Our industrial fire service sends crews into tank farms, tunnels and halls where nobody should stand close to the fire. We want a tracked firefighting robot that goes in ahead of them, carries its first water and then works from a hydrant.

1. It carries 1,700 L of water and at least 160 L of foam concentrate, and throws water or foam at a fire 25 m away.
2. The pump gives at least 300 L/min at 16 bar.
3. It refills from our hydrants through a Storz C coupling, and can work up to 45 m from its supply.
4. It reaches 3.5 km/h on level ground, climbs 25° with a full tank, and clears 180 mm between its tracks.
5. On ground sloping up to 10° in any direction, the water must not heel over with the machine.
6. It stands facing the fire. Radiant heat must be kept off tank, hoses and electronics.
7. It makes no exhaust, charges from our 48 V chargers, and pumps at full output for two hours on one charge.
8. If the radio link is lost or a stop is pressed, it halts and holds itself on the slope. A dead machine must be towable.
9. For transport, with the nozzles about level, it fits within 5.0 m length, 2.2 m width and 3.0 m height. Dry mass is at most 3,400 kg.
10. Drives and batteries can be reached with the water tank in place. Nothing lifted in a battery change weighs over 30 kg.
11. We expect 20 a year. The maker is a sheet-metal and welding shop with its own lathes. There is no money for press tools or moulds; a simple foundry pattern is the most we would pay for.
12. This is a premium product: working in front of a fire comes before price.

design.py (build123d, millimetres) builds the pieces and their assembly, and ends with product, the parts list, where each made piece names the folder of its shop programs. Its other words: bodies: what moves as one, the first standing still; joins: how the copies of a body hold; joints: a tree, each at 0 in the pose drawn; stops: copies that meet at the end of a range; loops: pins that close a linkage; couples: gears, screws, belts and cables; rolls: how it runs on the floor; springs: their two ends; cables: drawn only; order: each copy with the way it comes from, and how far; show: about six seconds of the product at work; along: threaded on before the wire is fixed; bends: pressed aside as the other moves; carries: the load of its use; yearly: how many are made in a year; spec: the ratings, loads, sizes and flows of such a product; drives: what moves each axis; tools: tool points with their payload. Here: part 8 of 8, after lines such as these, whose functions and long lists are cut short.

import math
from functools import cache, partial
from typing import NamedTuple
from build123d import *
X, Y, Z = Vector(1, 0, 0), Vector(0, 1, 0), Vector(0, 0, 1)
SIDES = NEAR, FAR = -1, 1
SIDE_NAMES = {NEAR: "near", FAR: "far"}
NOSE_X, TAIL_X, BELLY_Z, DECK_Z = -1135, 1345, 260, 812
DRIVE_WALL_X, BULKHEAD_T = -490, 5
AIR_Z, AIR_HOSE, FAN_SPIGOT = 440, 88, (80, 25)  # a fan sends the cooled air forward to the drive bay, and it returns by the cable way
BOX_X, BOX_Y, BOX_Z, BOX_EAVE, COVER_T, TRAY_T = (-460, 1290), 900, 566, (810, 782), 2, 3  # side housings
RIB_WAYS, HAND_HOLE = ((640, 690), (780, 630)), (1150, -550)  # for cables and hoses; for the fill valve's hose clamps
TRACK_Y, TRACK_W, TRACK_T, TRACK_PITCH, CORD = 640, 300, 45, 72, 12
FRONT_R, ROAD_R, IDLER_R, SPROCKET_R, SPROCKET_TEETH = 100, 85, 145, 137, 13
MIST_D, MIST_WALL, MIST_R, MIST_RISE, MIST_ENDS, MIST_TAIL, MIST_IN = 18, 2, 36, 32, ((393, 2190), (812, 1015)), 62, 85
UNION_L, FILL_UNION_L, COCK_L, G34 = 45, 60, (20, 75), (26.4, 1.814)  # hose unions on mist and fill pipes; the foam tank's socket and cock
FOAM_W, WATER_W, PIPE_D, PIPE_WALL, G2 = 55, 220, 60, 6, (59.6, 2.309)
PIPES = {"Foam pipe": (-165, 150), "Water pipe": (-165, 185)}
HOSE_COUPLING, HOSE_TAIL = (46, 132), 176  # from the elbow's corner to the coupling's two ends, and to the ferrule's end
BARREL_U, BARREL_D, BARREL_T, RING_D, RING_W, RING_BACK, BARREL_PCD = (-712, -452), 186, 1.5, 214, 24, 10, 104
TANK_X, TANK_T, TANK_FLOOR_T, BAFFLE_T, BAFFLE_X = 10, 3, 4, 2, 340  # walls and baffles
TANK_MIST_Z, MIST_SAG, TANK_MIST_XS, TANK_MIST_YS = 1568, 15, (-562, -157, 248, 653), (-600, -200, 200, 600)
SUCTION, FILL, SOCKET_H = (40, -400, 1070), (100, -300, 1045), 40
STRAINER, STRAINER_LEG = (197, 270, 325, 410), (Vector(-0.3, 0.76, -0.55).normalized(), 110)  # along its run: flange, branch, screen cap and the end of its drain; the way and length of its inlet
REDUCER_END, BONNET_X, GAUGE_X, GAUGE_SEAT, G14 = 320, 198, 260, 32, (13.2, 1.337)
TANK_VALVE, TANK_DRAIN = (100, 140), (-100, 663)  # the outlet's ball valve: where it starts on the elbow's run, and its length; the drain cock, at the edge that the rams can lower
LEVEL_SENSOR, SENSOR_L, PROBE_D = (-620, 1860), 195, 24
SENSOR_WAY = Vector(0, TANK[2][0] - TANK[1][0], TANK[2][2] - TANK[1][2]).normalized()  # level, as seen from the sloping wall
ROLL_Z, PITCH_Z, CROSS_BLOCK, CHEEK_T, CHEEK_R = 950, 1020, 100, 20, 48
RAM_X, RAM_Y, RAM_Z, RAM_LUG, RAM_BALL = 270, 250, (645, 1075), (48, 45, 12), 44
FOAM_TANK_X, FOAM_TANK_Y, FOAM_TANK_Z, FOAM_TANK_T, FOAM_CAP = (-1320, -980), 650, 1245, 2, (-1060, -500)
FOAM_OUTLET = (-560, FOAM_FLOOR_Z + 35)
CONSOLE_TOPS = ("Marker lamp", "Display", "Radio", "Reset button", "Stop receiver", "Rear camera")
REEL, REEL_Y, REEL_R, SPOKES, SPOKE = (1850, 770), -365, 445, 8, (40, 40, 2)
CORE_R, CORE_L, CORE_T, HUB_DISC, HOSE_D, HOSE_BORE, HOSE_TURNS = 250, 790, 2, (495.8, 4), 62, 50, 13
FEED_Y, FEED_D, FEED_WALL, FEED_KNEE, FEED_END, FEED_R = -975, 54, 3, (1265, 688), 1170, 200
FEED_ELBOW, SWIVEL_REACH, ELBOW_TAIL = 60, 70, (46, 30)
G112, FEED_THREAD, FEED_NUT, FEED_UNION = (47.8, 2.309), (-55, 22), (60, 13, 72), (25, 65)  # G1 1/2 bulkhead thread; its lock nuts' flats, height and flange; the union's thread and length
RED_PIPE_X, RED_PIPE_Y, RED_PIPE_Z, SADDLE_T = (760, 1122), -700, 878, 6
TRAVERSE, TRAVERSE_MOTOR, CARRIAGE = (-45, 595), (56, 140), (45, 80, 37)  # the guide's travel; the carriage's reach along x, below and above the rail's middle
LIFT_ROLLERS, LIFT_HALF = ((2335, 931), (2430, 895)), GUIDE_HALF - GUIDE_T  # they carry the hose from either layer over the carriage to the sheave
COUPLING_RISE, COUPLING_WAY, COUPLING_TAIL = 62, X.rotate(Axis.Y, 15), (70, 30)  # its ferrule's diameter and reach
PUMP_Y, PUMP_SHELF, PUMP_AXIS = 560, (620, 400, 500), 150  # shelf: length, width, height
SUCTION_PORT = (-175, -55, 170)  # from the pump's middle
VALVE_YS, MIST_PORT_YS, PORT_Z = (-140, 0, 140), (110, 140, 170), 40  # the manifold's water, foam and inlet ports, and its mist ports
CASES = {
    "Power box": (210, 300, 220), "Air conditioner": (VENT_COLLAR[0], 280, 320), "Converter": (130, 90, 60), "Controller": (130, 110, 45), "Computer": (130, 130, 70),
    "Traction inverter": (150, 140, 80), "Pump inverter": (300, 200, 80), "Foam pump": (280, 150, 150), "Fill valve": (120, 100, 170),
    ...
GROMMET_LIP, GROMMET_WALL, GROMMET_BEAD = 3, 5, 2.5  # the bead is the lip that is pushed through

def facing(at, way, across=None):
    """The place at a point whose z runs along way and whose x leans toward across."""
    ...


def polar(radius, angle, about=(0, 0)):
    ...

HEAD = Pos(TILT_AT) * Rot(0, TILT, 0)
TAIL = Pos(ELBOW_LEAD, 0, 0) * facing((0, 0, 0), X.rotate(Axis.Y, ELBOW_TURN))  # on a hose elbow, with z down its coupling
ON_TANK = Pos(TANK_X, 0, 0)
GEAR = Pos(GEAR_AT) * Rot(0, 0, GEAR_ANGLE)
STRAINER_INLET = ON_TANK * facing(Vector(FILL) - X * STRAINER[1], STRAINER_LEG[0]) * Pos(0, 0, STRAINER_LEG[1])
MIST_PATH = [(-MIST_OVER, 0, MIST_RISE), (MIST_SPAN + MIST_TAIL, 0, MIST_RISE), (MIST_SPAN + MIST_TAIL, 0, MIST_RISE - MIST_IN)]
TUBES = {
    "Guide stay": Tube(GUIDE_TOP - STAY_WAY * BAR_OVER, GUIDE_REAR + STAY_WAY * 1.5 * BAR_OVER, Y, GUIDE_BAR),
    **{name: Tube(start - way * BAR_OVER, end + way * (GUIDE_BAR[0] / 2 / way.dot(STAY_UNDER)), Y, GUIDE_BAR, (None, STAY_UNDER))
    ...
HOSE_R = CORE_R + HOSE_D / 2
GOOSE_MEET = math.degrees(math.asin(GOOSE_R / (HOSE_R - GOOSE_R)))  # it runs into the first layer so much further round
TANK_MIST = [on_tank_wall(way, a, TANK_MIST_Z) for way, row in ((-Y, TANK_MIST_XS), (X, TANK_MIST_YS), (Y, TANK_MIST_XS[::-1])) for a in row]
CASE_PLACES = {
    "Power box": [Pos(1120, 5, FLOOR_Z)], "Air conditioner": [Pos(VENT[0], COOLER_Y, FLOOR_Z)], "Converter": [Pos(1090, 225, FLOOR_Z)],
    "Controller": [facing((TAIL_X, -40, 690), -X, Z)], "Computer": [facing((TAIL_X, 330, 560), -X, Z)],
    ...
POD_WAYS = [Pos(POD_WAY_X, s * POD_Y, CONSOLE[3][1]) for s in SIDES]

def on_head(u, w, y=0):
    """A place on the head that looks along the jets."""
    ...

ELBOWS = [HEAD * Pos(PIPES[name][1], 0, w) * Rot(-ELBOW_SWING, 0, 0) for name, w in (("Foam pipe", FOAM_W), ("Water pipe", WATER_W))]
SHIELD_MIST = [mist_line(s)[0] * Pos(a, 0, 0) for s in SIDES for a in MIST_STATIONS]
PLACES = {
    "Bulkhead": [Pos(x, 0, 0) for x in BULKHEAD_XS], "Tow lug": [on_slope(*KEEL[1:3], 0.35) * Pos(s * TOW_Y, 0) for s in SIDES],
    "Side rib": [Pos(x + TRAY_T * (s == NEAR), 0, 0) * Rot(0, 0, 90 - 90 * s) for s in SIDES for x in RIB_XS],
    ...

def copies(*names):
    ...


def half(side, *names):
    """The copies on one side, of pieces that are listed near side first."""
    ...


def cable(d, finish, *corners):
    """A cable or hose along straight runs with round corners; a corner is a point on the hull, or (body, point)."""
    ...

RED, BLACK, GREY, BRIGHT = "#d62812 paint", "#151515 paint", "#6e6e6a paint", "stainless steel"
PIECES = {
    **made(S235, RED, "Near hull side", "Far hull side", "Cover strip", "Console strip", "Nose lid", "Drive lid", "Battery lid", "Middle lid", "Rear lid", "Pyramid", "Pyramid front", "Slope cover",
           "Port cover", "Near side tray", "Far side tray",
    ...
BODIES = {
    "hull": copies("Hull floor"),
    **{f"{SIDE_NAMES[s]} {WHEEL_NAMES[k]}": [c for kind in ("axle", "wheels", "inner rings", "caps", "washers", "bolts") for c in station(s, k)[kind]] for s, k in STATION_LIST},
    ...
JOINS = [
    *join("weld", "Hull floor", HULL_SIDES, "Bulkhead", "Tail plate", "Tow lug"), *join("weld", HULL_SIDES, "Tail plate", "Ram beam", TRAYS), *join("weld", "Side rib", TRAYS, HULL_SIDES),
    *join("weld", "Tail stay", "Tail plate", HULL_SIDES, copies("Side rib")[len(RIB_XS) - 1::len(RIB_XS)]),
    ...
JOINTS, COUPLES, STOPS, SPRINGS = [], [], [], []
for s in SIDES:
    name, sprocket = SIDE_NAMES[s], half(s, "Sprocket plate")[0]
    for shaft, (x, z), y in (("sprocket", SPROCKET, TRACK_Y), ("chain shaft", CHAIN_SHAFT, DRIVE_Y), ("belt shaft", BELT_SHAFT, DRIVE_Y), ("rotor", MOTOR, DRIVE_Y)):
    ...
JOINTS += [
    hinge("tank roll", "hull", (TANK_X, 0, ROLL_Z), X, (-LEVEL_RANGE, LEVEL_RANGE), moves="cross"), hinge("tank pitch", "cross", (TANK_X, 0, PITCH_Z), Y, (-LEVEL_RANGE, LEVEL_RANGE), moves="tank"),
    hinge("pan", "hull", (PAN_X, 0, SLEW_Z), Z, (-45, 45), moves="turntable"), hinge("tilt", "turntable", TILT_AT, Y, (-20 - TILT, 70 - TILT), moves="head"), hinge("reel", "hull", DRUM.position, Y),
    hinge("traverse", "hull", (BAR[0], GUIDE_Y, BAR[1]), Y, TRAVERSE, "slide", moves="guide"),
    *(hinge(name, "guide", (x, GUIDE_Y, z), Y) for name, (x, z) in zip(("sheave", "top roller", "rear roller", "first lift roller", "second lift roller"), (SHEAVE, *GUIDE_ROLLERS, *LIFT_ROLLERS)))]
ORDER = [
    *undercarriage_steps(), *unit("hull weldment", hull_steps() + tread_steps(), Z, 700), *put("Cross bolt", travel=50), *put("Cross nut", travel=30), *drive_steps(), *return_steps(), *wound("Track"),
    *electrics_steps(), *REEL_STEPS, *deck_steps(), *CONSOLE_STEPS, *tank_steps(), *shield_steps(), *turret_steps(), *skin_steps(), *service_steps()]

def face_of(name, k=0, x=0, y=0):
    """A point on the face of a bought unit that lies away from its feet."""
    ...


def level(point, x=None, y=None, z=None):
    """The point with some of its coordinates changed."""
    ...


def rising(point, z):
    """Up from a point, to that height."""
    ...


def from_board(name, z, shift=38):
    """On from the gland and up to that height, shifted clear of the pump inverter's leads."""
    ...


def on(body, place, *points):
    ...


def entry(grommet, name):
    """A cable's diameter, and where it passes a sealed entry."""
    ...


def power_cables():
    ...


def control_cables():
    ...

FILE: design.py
def console_cables():
    """From the controller's top, or from the stop board, up through the console's foot and floor."""
    def riser(k, z):
        return rising(level(entry("Foot grommet", k)[1], z=face_of("Controller", 0, CASES["Controller"][0] / 2).Z), z)

    cables, (*tops, reset, receiver, _) = [], [place.position for name in CONSOLE_TOPS for place in CASE_PLACES[name]]
    for k, end in zip((1, 6, 2, 5), tops):
        cables.append(cable(6, SIGNAL, *riser(k, 1330 + 8 * k), *rising(end, 1330 + 8 * k)[::-1]))
    for s in SIDES:
        lamp, button, way = CASE_PLACES["Work lamp"][s == FAR], CASE_PLACES["Stop button"][s == FAR].position, POD_WAYS[s == FAR].position
        cables.append(cable(6, SIGNAL, *riser(3 + (s == FAR), 1300), level(way - Y * s * 4, z=1300), *on("hull", lamp, (0, 0, -35), (0, 0, 0))))
        foot, top = riser(10 + (s == FAR), 1290)
        cables.append(cable(6, STOP, *from_board(f"{SIDE_NAMES[s]} stop", 695 + 5 * s), level(foot, z=695 + 5 * s), top, *rising(level(way + Y * s * 9, z=top.Z), 1360), *rising(button, 1392)[::-1]))
    foot, top = riser(9, 1402)
    cables.append(cable(6, STOP, *from_board("reset", 736), level(foot, z=736), top, *rising(reset, top.Z)[::-1]))
    foot, top = riser(8, 1410)
    cables.append(cable(6, STOP, *from_board("receiver", 785, 0), Vector(1200, foot.Y, 785), level(foot, z=785), top, *rising(receiver, top.Z)[::-1]))
    foot, top = riser(7, 1345)
    computer = face_of("Computer", 0, -16, -45)
    cables.append(cable(6, SIGNAL, computer, *rising(level(computer, x=1235), 772), Vector(1235, foot.Y, 772), level(foot, z=772), top, *on("hull", CASE_PLACES["Rear camera"][0], (0, 0, -30), (0, 0, 0))))
    foot, top = riser(0, 900)
    tip = PLACES["Level sensor"][0] * facing(SENSOR_WAY * SENSOR_L, SENSOR_WAY)
    loop = [("tank", tip.position + Vector(*step)) for step in ((0, 0, 0), (75, 0, 0), (75, 0, -70), (-140, -10, -70), (5, -45, -290), (-120, 40, -690))]
    return cables + [cable(6, SIGNAL, foot, top, Vector(950, -300, 880), *loop[::-1])]


def hoses():
    manifold, (length, width, _) = CASE_PLACES["Valve manifold"][0].position + Z * PORT_Z, CASES["Valve manifold"]
    water, foam, inlet = (manifold + Vector(-length / 2, y) for y in VALVE_YS)
    near_mist, tank_mist, far_mist = (manifold + Vector(length / 2, y) for y in MIST_PORT_YS)
    elbow = {name: on("head", place * TAIL, (0, 0, HOSE_TAIL), (0, 0, HOSE_TAIL + run)) for name, place, run in zip(PIPES, ELBOWS, (70, 120))}
    suction, strainer = Vector(SUCTION) + X * (TANK_X + sum(TANK_VALVE)), STRAINER_INLET.position
    pump = CASE_PLACES["Main pump"][0].position + Vector(*SUCTION_PORT) + Z * PUMP_AXIS
    discharge, fill_end = Vector(pump.X - SUCTION_PORT[0] - CASES["Main pump"][0] / 2 - 30, *RIB_WAYS[0]), TUBES["Fill pipe"].start - X * FILL_UNION_L
    foam_pump, concentrate = CASE_PLACES["Foam pump"][0].position + Vector(-140, 0, 75), Vector(FOAM_TANK_X[1] + sum(COCK_L), *FOAM_OUTLET)
    parked, over_rollers = PLACES["Hose coupling"][0].position.Y, [polar(HOSE_D - 4, 75, LIFT_ROLLERS[1]), polar(HOSE_R + 2 * HOSE_D - 6, 66, REEL)]
    runs = [
        cable(AIR_HOSE, SHEATH, (CASE_PLACES["Duct fan"][0] * Pos(0, 0, -FAN_SPIGOT[1])).position, Vector(DRIVE_WALL_X - GROMMET_LIP, 0, AIR_Z)),
        # Both monitor hoses hang in a bow to the near side, with slack for the turret's whole range and ahead of the tank's sweep.
        cable(58, HOSE, *elbow["Water pipe"], Vector(-760, -250, 1930), Vector(-1000, -500, 1690), Vector(-935, -440, 1350), level(water, x=-935), water),
        cable(58, HOSE, *elbow["Foam pipe"], Vector(-790, -200, 1900), Vector(-1010, -390, 1610), Vector(-935, foam.Y, 1280), level(foam, x=-935), foam),
        cable(76, HOSE, ("tank", suction), ("tank", suction + X * 330), Vector(950, pump.Y, 1075), *rising(pump, 1075)[::-1]),
        cable(58, HOSE, discharge, level(discharge, x=-560), level(discharge, x=-930, z=900), level(inlet, x=-930), inlet),
        cable(50, HOSE, (PLACES["Feed union"][0] * Pos(0, 0, FEED_UNION[1])).position, Vector(FEED_END, face_of("Fill valve", 0, 0, -49).Y, FEED_KNEE[1])),
        cable(50, HOSE, *rising(Vector(RED_PIPE_X[1], RED_PIPE_Y, face_of("Fill valve").Z), DECK_Z + COVER_T - ELBOW_TAIL[1])),
        # The fill line crosses behind the near ram to its valves, and goes on round the pedestal, where the tank moves least, to the strainer.
        cable(58, HOSE, fill_end, level(fill_end, x=520), *on("hull", GEAR, (REDUCER_END + 130, 0, -16), (REDUCER_END, 0, 0))),
        cable(50, SHEATH, *on("hull", GEAR, (0, 0, 0), (-135, 0, 0)), Vector(-265, 180, 925), ("tank", strainer + STRAINER_LEG[0] * 62), ("tank", strainer)),
        # The supply hose's end, parked. At work it runs from the drum over both lift rollers and round the sheave, inside the keeper roller.
        cable(HOSE_D - 4, HOSE, *on("guide", PLACES["Hose coupling"][0], (0, 0, -COUPLING_TAIL[1]), (0, 0, -COUPLING_TAIL[1] - 40)), *(("guide", Vector(x, parked, z)) for x, z in over_rollers)),
        cable(22, SHEATH, concentrate, concentrate + X * 80, Vector(-740, -765, 810), Vector(-640, -765, 630), level(foam_pump, y=-765, z=630)),
        cable(16, SHEATH, foam_pump + Vector(0, 40, 25), Vector(-345, -680, 669), Vector(-420, -640, 690), Vector(-640, -640, 690), Vector(-640, -640, manifold.Z), manifold + Vector(20, -width / 2))]
    for s, port, lead in ((NEAR, near_mist, [Vector(-525, -250, 880), Vector(-620, -560, 930)]), (FAR, far_mist, [Vector(-525, 420, 900)])):
        runs.append(cable(16, BRAID, port, port + X * 70, *lead, Vector(-800, s * 740, 980), *on("hull", PLACES["Mist union"][s == FAR], (0, 0, 180), (0, 0, UNION_L))))
    nozzles = [(ON_TANK * place * Pos(0, 0, MIST_RISE)).position for place in TANK_MIST]
    # The tank's mist line is hose lengths between the tees, drawn as one run
    rows = [[point for p, q in zip(row, row[1:]) for point in (p + (q - p) * 0.15, (p + q) / 2 - Z * MIST_SAG, p + (q - p) * 0.85)] for row in (nozzles[:4], nozzles[4:8], nozzles[8:])]
    ring = [nozzles[0] - X * 10, *rows[0], level(nozzles[4], y=nozzles[0].Y), *rows[1], level(nozzles[7], y=nozzles[-1].Y), *rows[2], nozzles[-1] - X * 150, Vector(-640, 750, 1180)]
    return runs + [cable(MIST_D, BRAID, *[("tank", point) for point in ring], Vector(-480, 600, 900), tank_mist + X * 115, tank_mist)]


HOSE, BRAID, SHEATH, SIGNAL, STOP, PLUS, MINUS, PHASE = "#c4261a rubber", BRIGHT, "black rubber", "#4a4a4a rubber", "yellow plastic", "red plastic", "black plastic", "orange plastic"

# Electrics. Both rails are extra-low voltage and isolated from the hull, and the charger stands outside.
# Leads end in the units' sealed plugs or glands, and are tied to hull and mast every 300 mm; plugs and ties are not drawn
# 48 V rail: sixteen modules in parallel, in four stacks, 51.2 V, 976 Ah, 680 A and 1,000 A peak. Each stack has two 50 mm2 leads to the power box (fuses, precharge, contactor); the charging socket has two of 70 mm2.
#   The plus rail runs out to the main switch in the far side and back, 2 x 150 mm2, ahead of every load: the switch makes the whole robot dead.
#   Traction motors, 110 A and 300 A peak: an inverter each, 2 x 70 mm2 in, 3 x 50 mm2 out, a rotor sensor lead, and CAN with enable from the controller.
#   Main pump, 330 A: its inverter, 2 x 70 mm2 in and 3 x 70 mm2 out, silicone insulated, CAN by a pair in the supply leads' sleeve.
#   Reel motor, 36 A, with its own driver, brake and turn counter: 2 x 10 mm2 and CAN from the power box. Foam pump, 28 A, with its own driver: 2 x 4 mm2 and CAN, likewise.
#   Air conditioner and its fans, 10 A: 2 x 2.5 mm2. Converter, 35 A: 2 x 6 mm2.
# 24 V rail: the converter, 66 A, ahead of the contactor. Through the fuse box it feeds the controller (60 A fuse, 2 x 10 mm2), the computer and the stop board (5 A fuses, 2 x 1.5 mm2).
#   Controller bridges, 25 A each: two rams (19 A), pan and tilt (7 A), level wind (4 A); each cable carries 2 x 2.5 mm2 and the pairs of its encoder or position sensor.
#   Controller valve outputs, 2 A each: water, foam and mist valves with the pressure and flow sensors in one cable, fill valve, foam regulator. Fan output, 4 A: duct fan.
#   Controller inputs and CAN: inclinometer, level transmitter, power box, computer, display, radio; lamp outputs of 1 A. The turret's two cameras and the front and rear cameras take 24 V and Ethernet from the computer.
#   Stop board: two channels hold the force-guided relays K1 (switched in plus) and K2 (switched in minus), so a short between them blows the fuse. Each channel runs through one contact
#   of both stop buttons, one output of the stop receiver (24 V, 0.2 A from the board; it has its own radio link to the stop on the operator's set) and one contact of the towing lever's switch.
#   Their contacts in series feed the contactor's coil, the controller's bridge enable and, through K4, which the controller's run signal pulls, both brake coils, 1.7 A each.
#   A pressed button, the remote stop, a lost link or a lifted lever so opens the contactor, blocks the bridges and takes the brakes' current, whatever the controller does.
#   Only the reset button or the receiver's reset output restarts, by K3, and only if K1, K2 and the contactor have all dropped out.
# For towing, the lever on the drive lid frees both brakes by two pull cables; until it is laid back the robot can't be reset or driven, and the operator's set says so.
CABLES = [*power_cables(), *control_cables(), *console_cables(), *hoses()]


def flow(bar, bore, inlet, outlet):
    return {"of": "water", "bar": bar, "bore": bore, "in": list(inlet.position), "out": list(outlet.position)}


# The rigid passages: both nozzles, a mist pipe, the reel's gooseneck, tube, swivel and feed pipe, the fill valves, and the tank. Hoses link them.
FLOWS = [
    *(flow(16, 10, elbow * TAIL * Pos(0, 0, HOSE_TAIL - 5), mouth) for elbow, mouth in zip(ELBOWS, (on_head(BARREL_U[0] + 30, FOAM_W), PLACES["Water nozzle"][0] * Pos(0, 0, 400)))),
    flow(16, 2.5, PLACES["Mist pipe"][0] * Pos(MIST_PATH[-1]) * Pos(0, 0, 5), SHIELD_MIST[0] * Pos(0, 0, MIST_RISE + 40)),
    flow(16, 28, PLACES["Gooseneck"][0] * Pos(*polar(HOSE_R, GOOSE_MEET)), PLACES["Feed union"][0] * Pos(0, 0, FEED_UNION[1] - 5)),
    flow(3, 36, GEAR * Pos(REDUCER_END - 5, 0, 0), GEAR * Pos(5, 0, 0)),
    flow(0.1, 36, STRAINER_INLET * Pos(0, 0, -5), ON_TANK * Pos(Vector(SUCTION) + X * 235))]

product = {
    "name": "Tracked firefighting robot", "yearly": 20, "pieces": PIECES, "bodies": BODIES, "joins": JOINS, "joints": JOINTS, "couples": COUPLES,
    "loops": [{"between": [f"{SIDE_NAMES[s]} ram rod", "tank"], "type": "ball", "at": [TANK_X + RAM_X, s * RAM_Y, RAM_Z[1]], "axis": [0, 1, 0]} for s in SIDES],

    "drives": [
        *({"joint": f"{SIDE_NAMES[s]} sprocket", "by": half(s, "Motor case", "Motor rotor"), "rated": 1030, "peak": 1930, "speed": 425, "brake": True} for s in SIDES),
        *({"joint": joint, "by": half(s, "Ram case", "Ram rod"), "rated": 3700, "peak": 4500, "speed": 2, "brake": True, "with": other} for s, joint, other in ((NEAR, "tank pitch", "tank roll"), (FAR, "tank roll", "tank pitch"))),
        {"joint": "pan", "by": copies("Pan motor", "Pan output"), "rated": 110, "peak": 180, "speed": 18, "brake": True},
        {"joint": "tilt", "by": copies("Tilt motor", "Tilt output"), "rated": 110, "peak": 180, "speed": 18, "brake": True},
        {"joint": "reel", "by": copies("Reel motor", "Reel output"), "rated": 320, "peak": 400, "speed": 240, "brake": True},
        {"joint": "traverse", "by": copies("Traverse axis", "Traverse carriage"), "rated": 800, "peak": 1200, "speed": 45}],
    "bends": [[gaiter, other] for s in SIDES for gaiter in half(s, "Ram gaiter") for other in ("Pyramid-1", *half(s, "Ram case"))],
    "springs": SPRINGS,
    "stops": STOPS + [{"joint": "traverse", "at": end, "between": copies("Traverse carriage", "Traverse axis")} for end in TRAVERSE],
    "tools": [{"on": "Water nozzle-1", "at": list((PLACES["Water nozzle"][0] * Pos(0, 0, 405)).position), "payload_kg": 2}, {"on": "Tank floor-1", "at": [TANK_X, 0, 1590], "payload_kg": 1700}],
    "carries": [{"on": ["Tank floor-1"], "newtons": 16700}], "cables": CABLES, "order": ORDER,
    "rolls": {"along": [-1, 0, 0], "wheels": []},
    "show": [
        {"move": {"roll": 2 * SPROCKET_TEETH * TRACK_PITCH, "near sprocket": 720, "far sprocket": 720, "reel": 315, "traverse": 53, "sheave": 680,
                  "first lift roller": 4300, "second lift roller": 4300}, "seconds": 2},
        *({"move": {"tank pitch": pitch, "tank roll": roll, "pan": pan, "tilt": tilt}, "seconds": seconds} for pitch, roll, pan, tilt, seconds in ((8, -6, -35, 35, 1.5), (-6, 6, 35, -10, 2), (0, 0, 0, 0, 1)))],
    "spec": {"size": [4450, 1950, 2800], "grams": 2800000, "volts": 48, "watts": 30000, "flows": FLOWS,
             "loads": [{"on": "Water nozzle-1", "newtons": 320, "way": list(Plane(HEAD).x_dir), "at": list(PLACES["Water nozzle"][0].position)},  # the jet's reaction
                       *({"joint": f"{SIDE_NAMES[s]} sprocket", "newton_metres": 1930} for s in SIDES),
                       {"on": "Pivot cross-1", "newtons": 10000, "way": [1, 0, 0], "at": [TANK_X, 0, ROLL_Z]},  # the full tank, braking at 0.5 g
                       *({"in": f"{name}-1", "bar": 16} for name in (*PIPES, "Mist pipe", "Feed pipe"))]}}
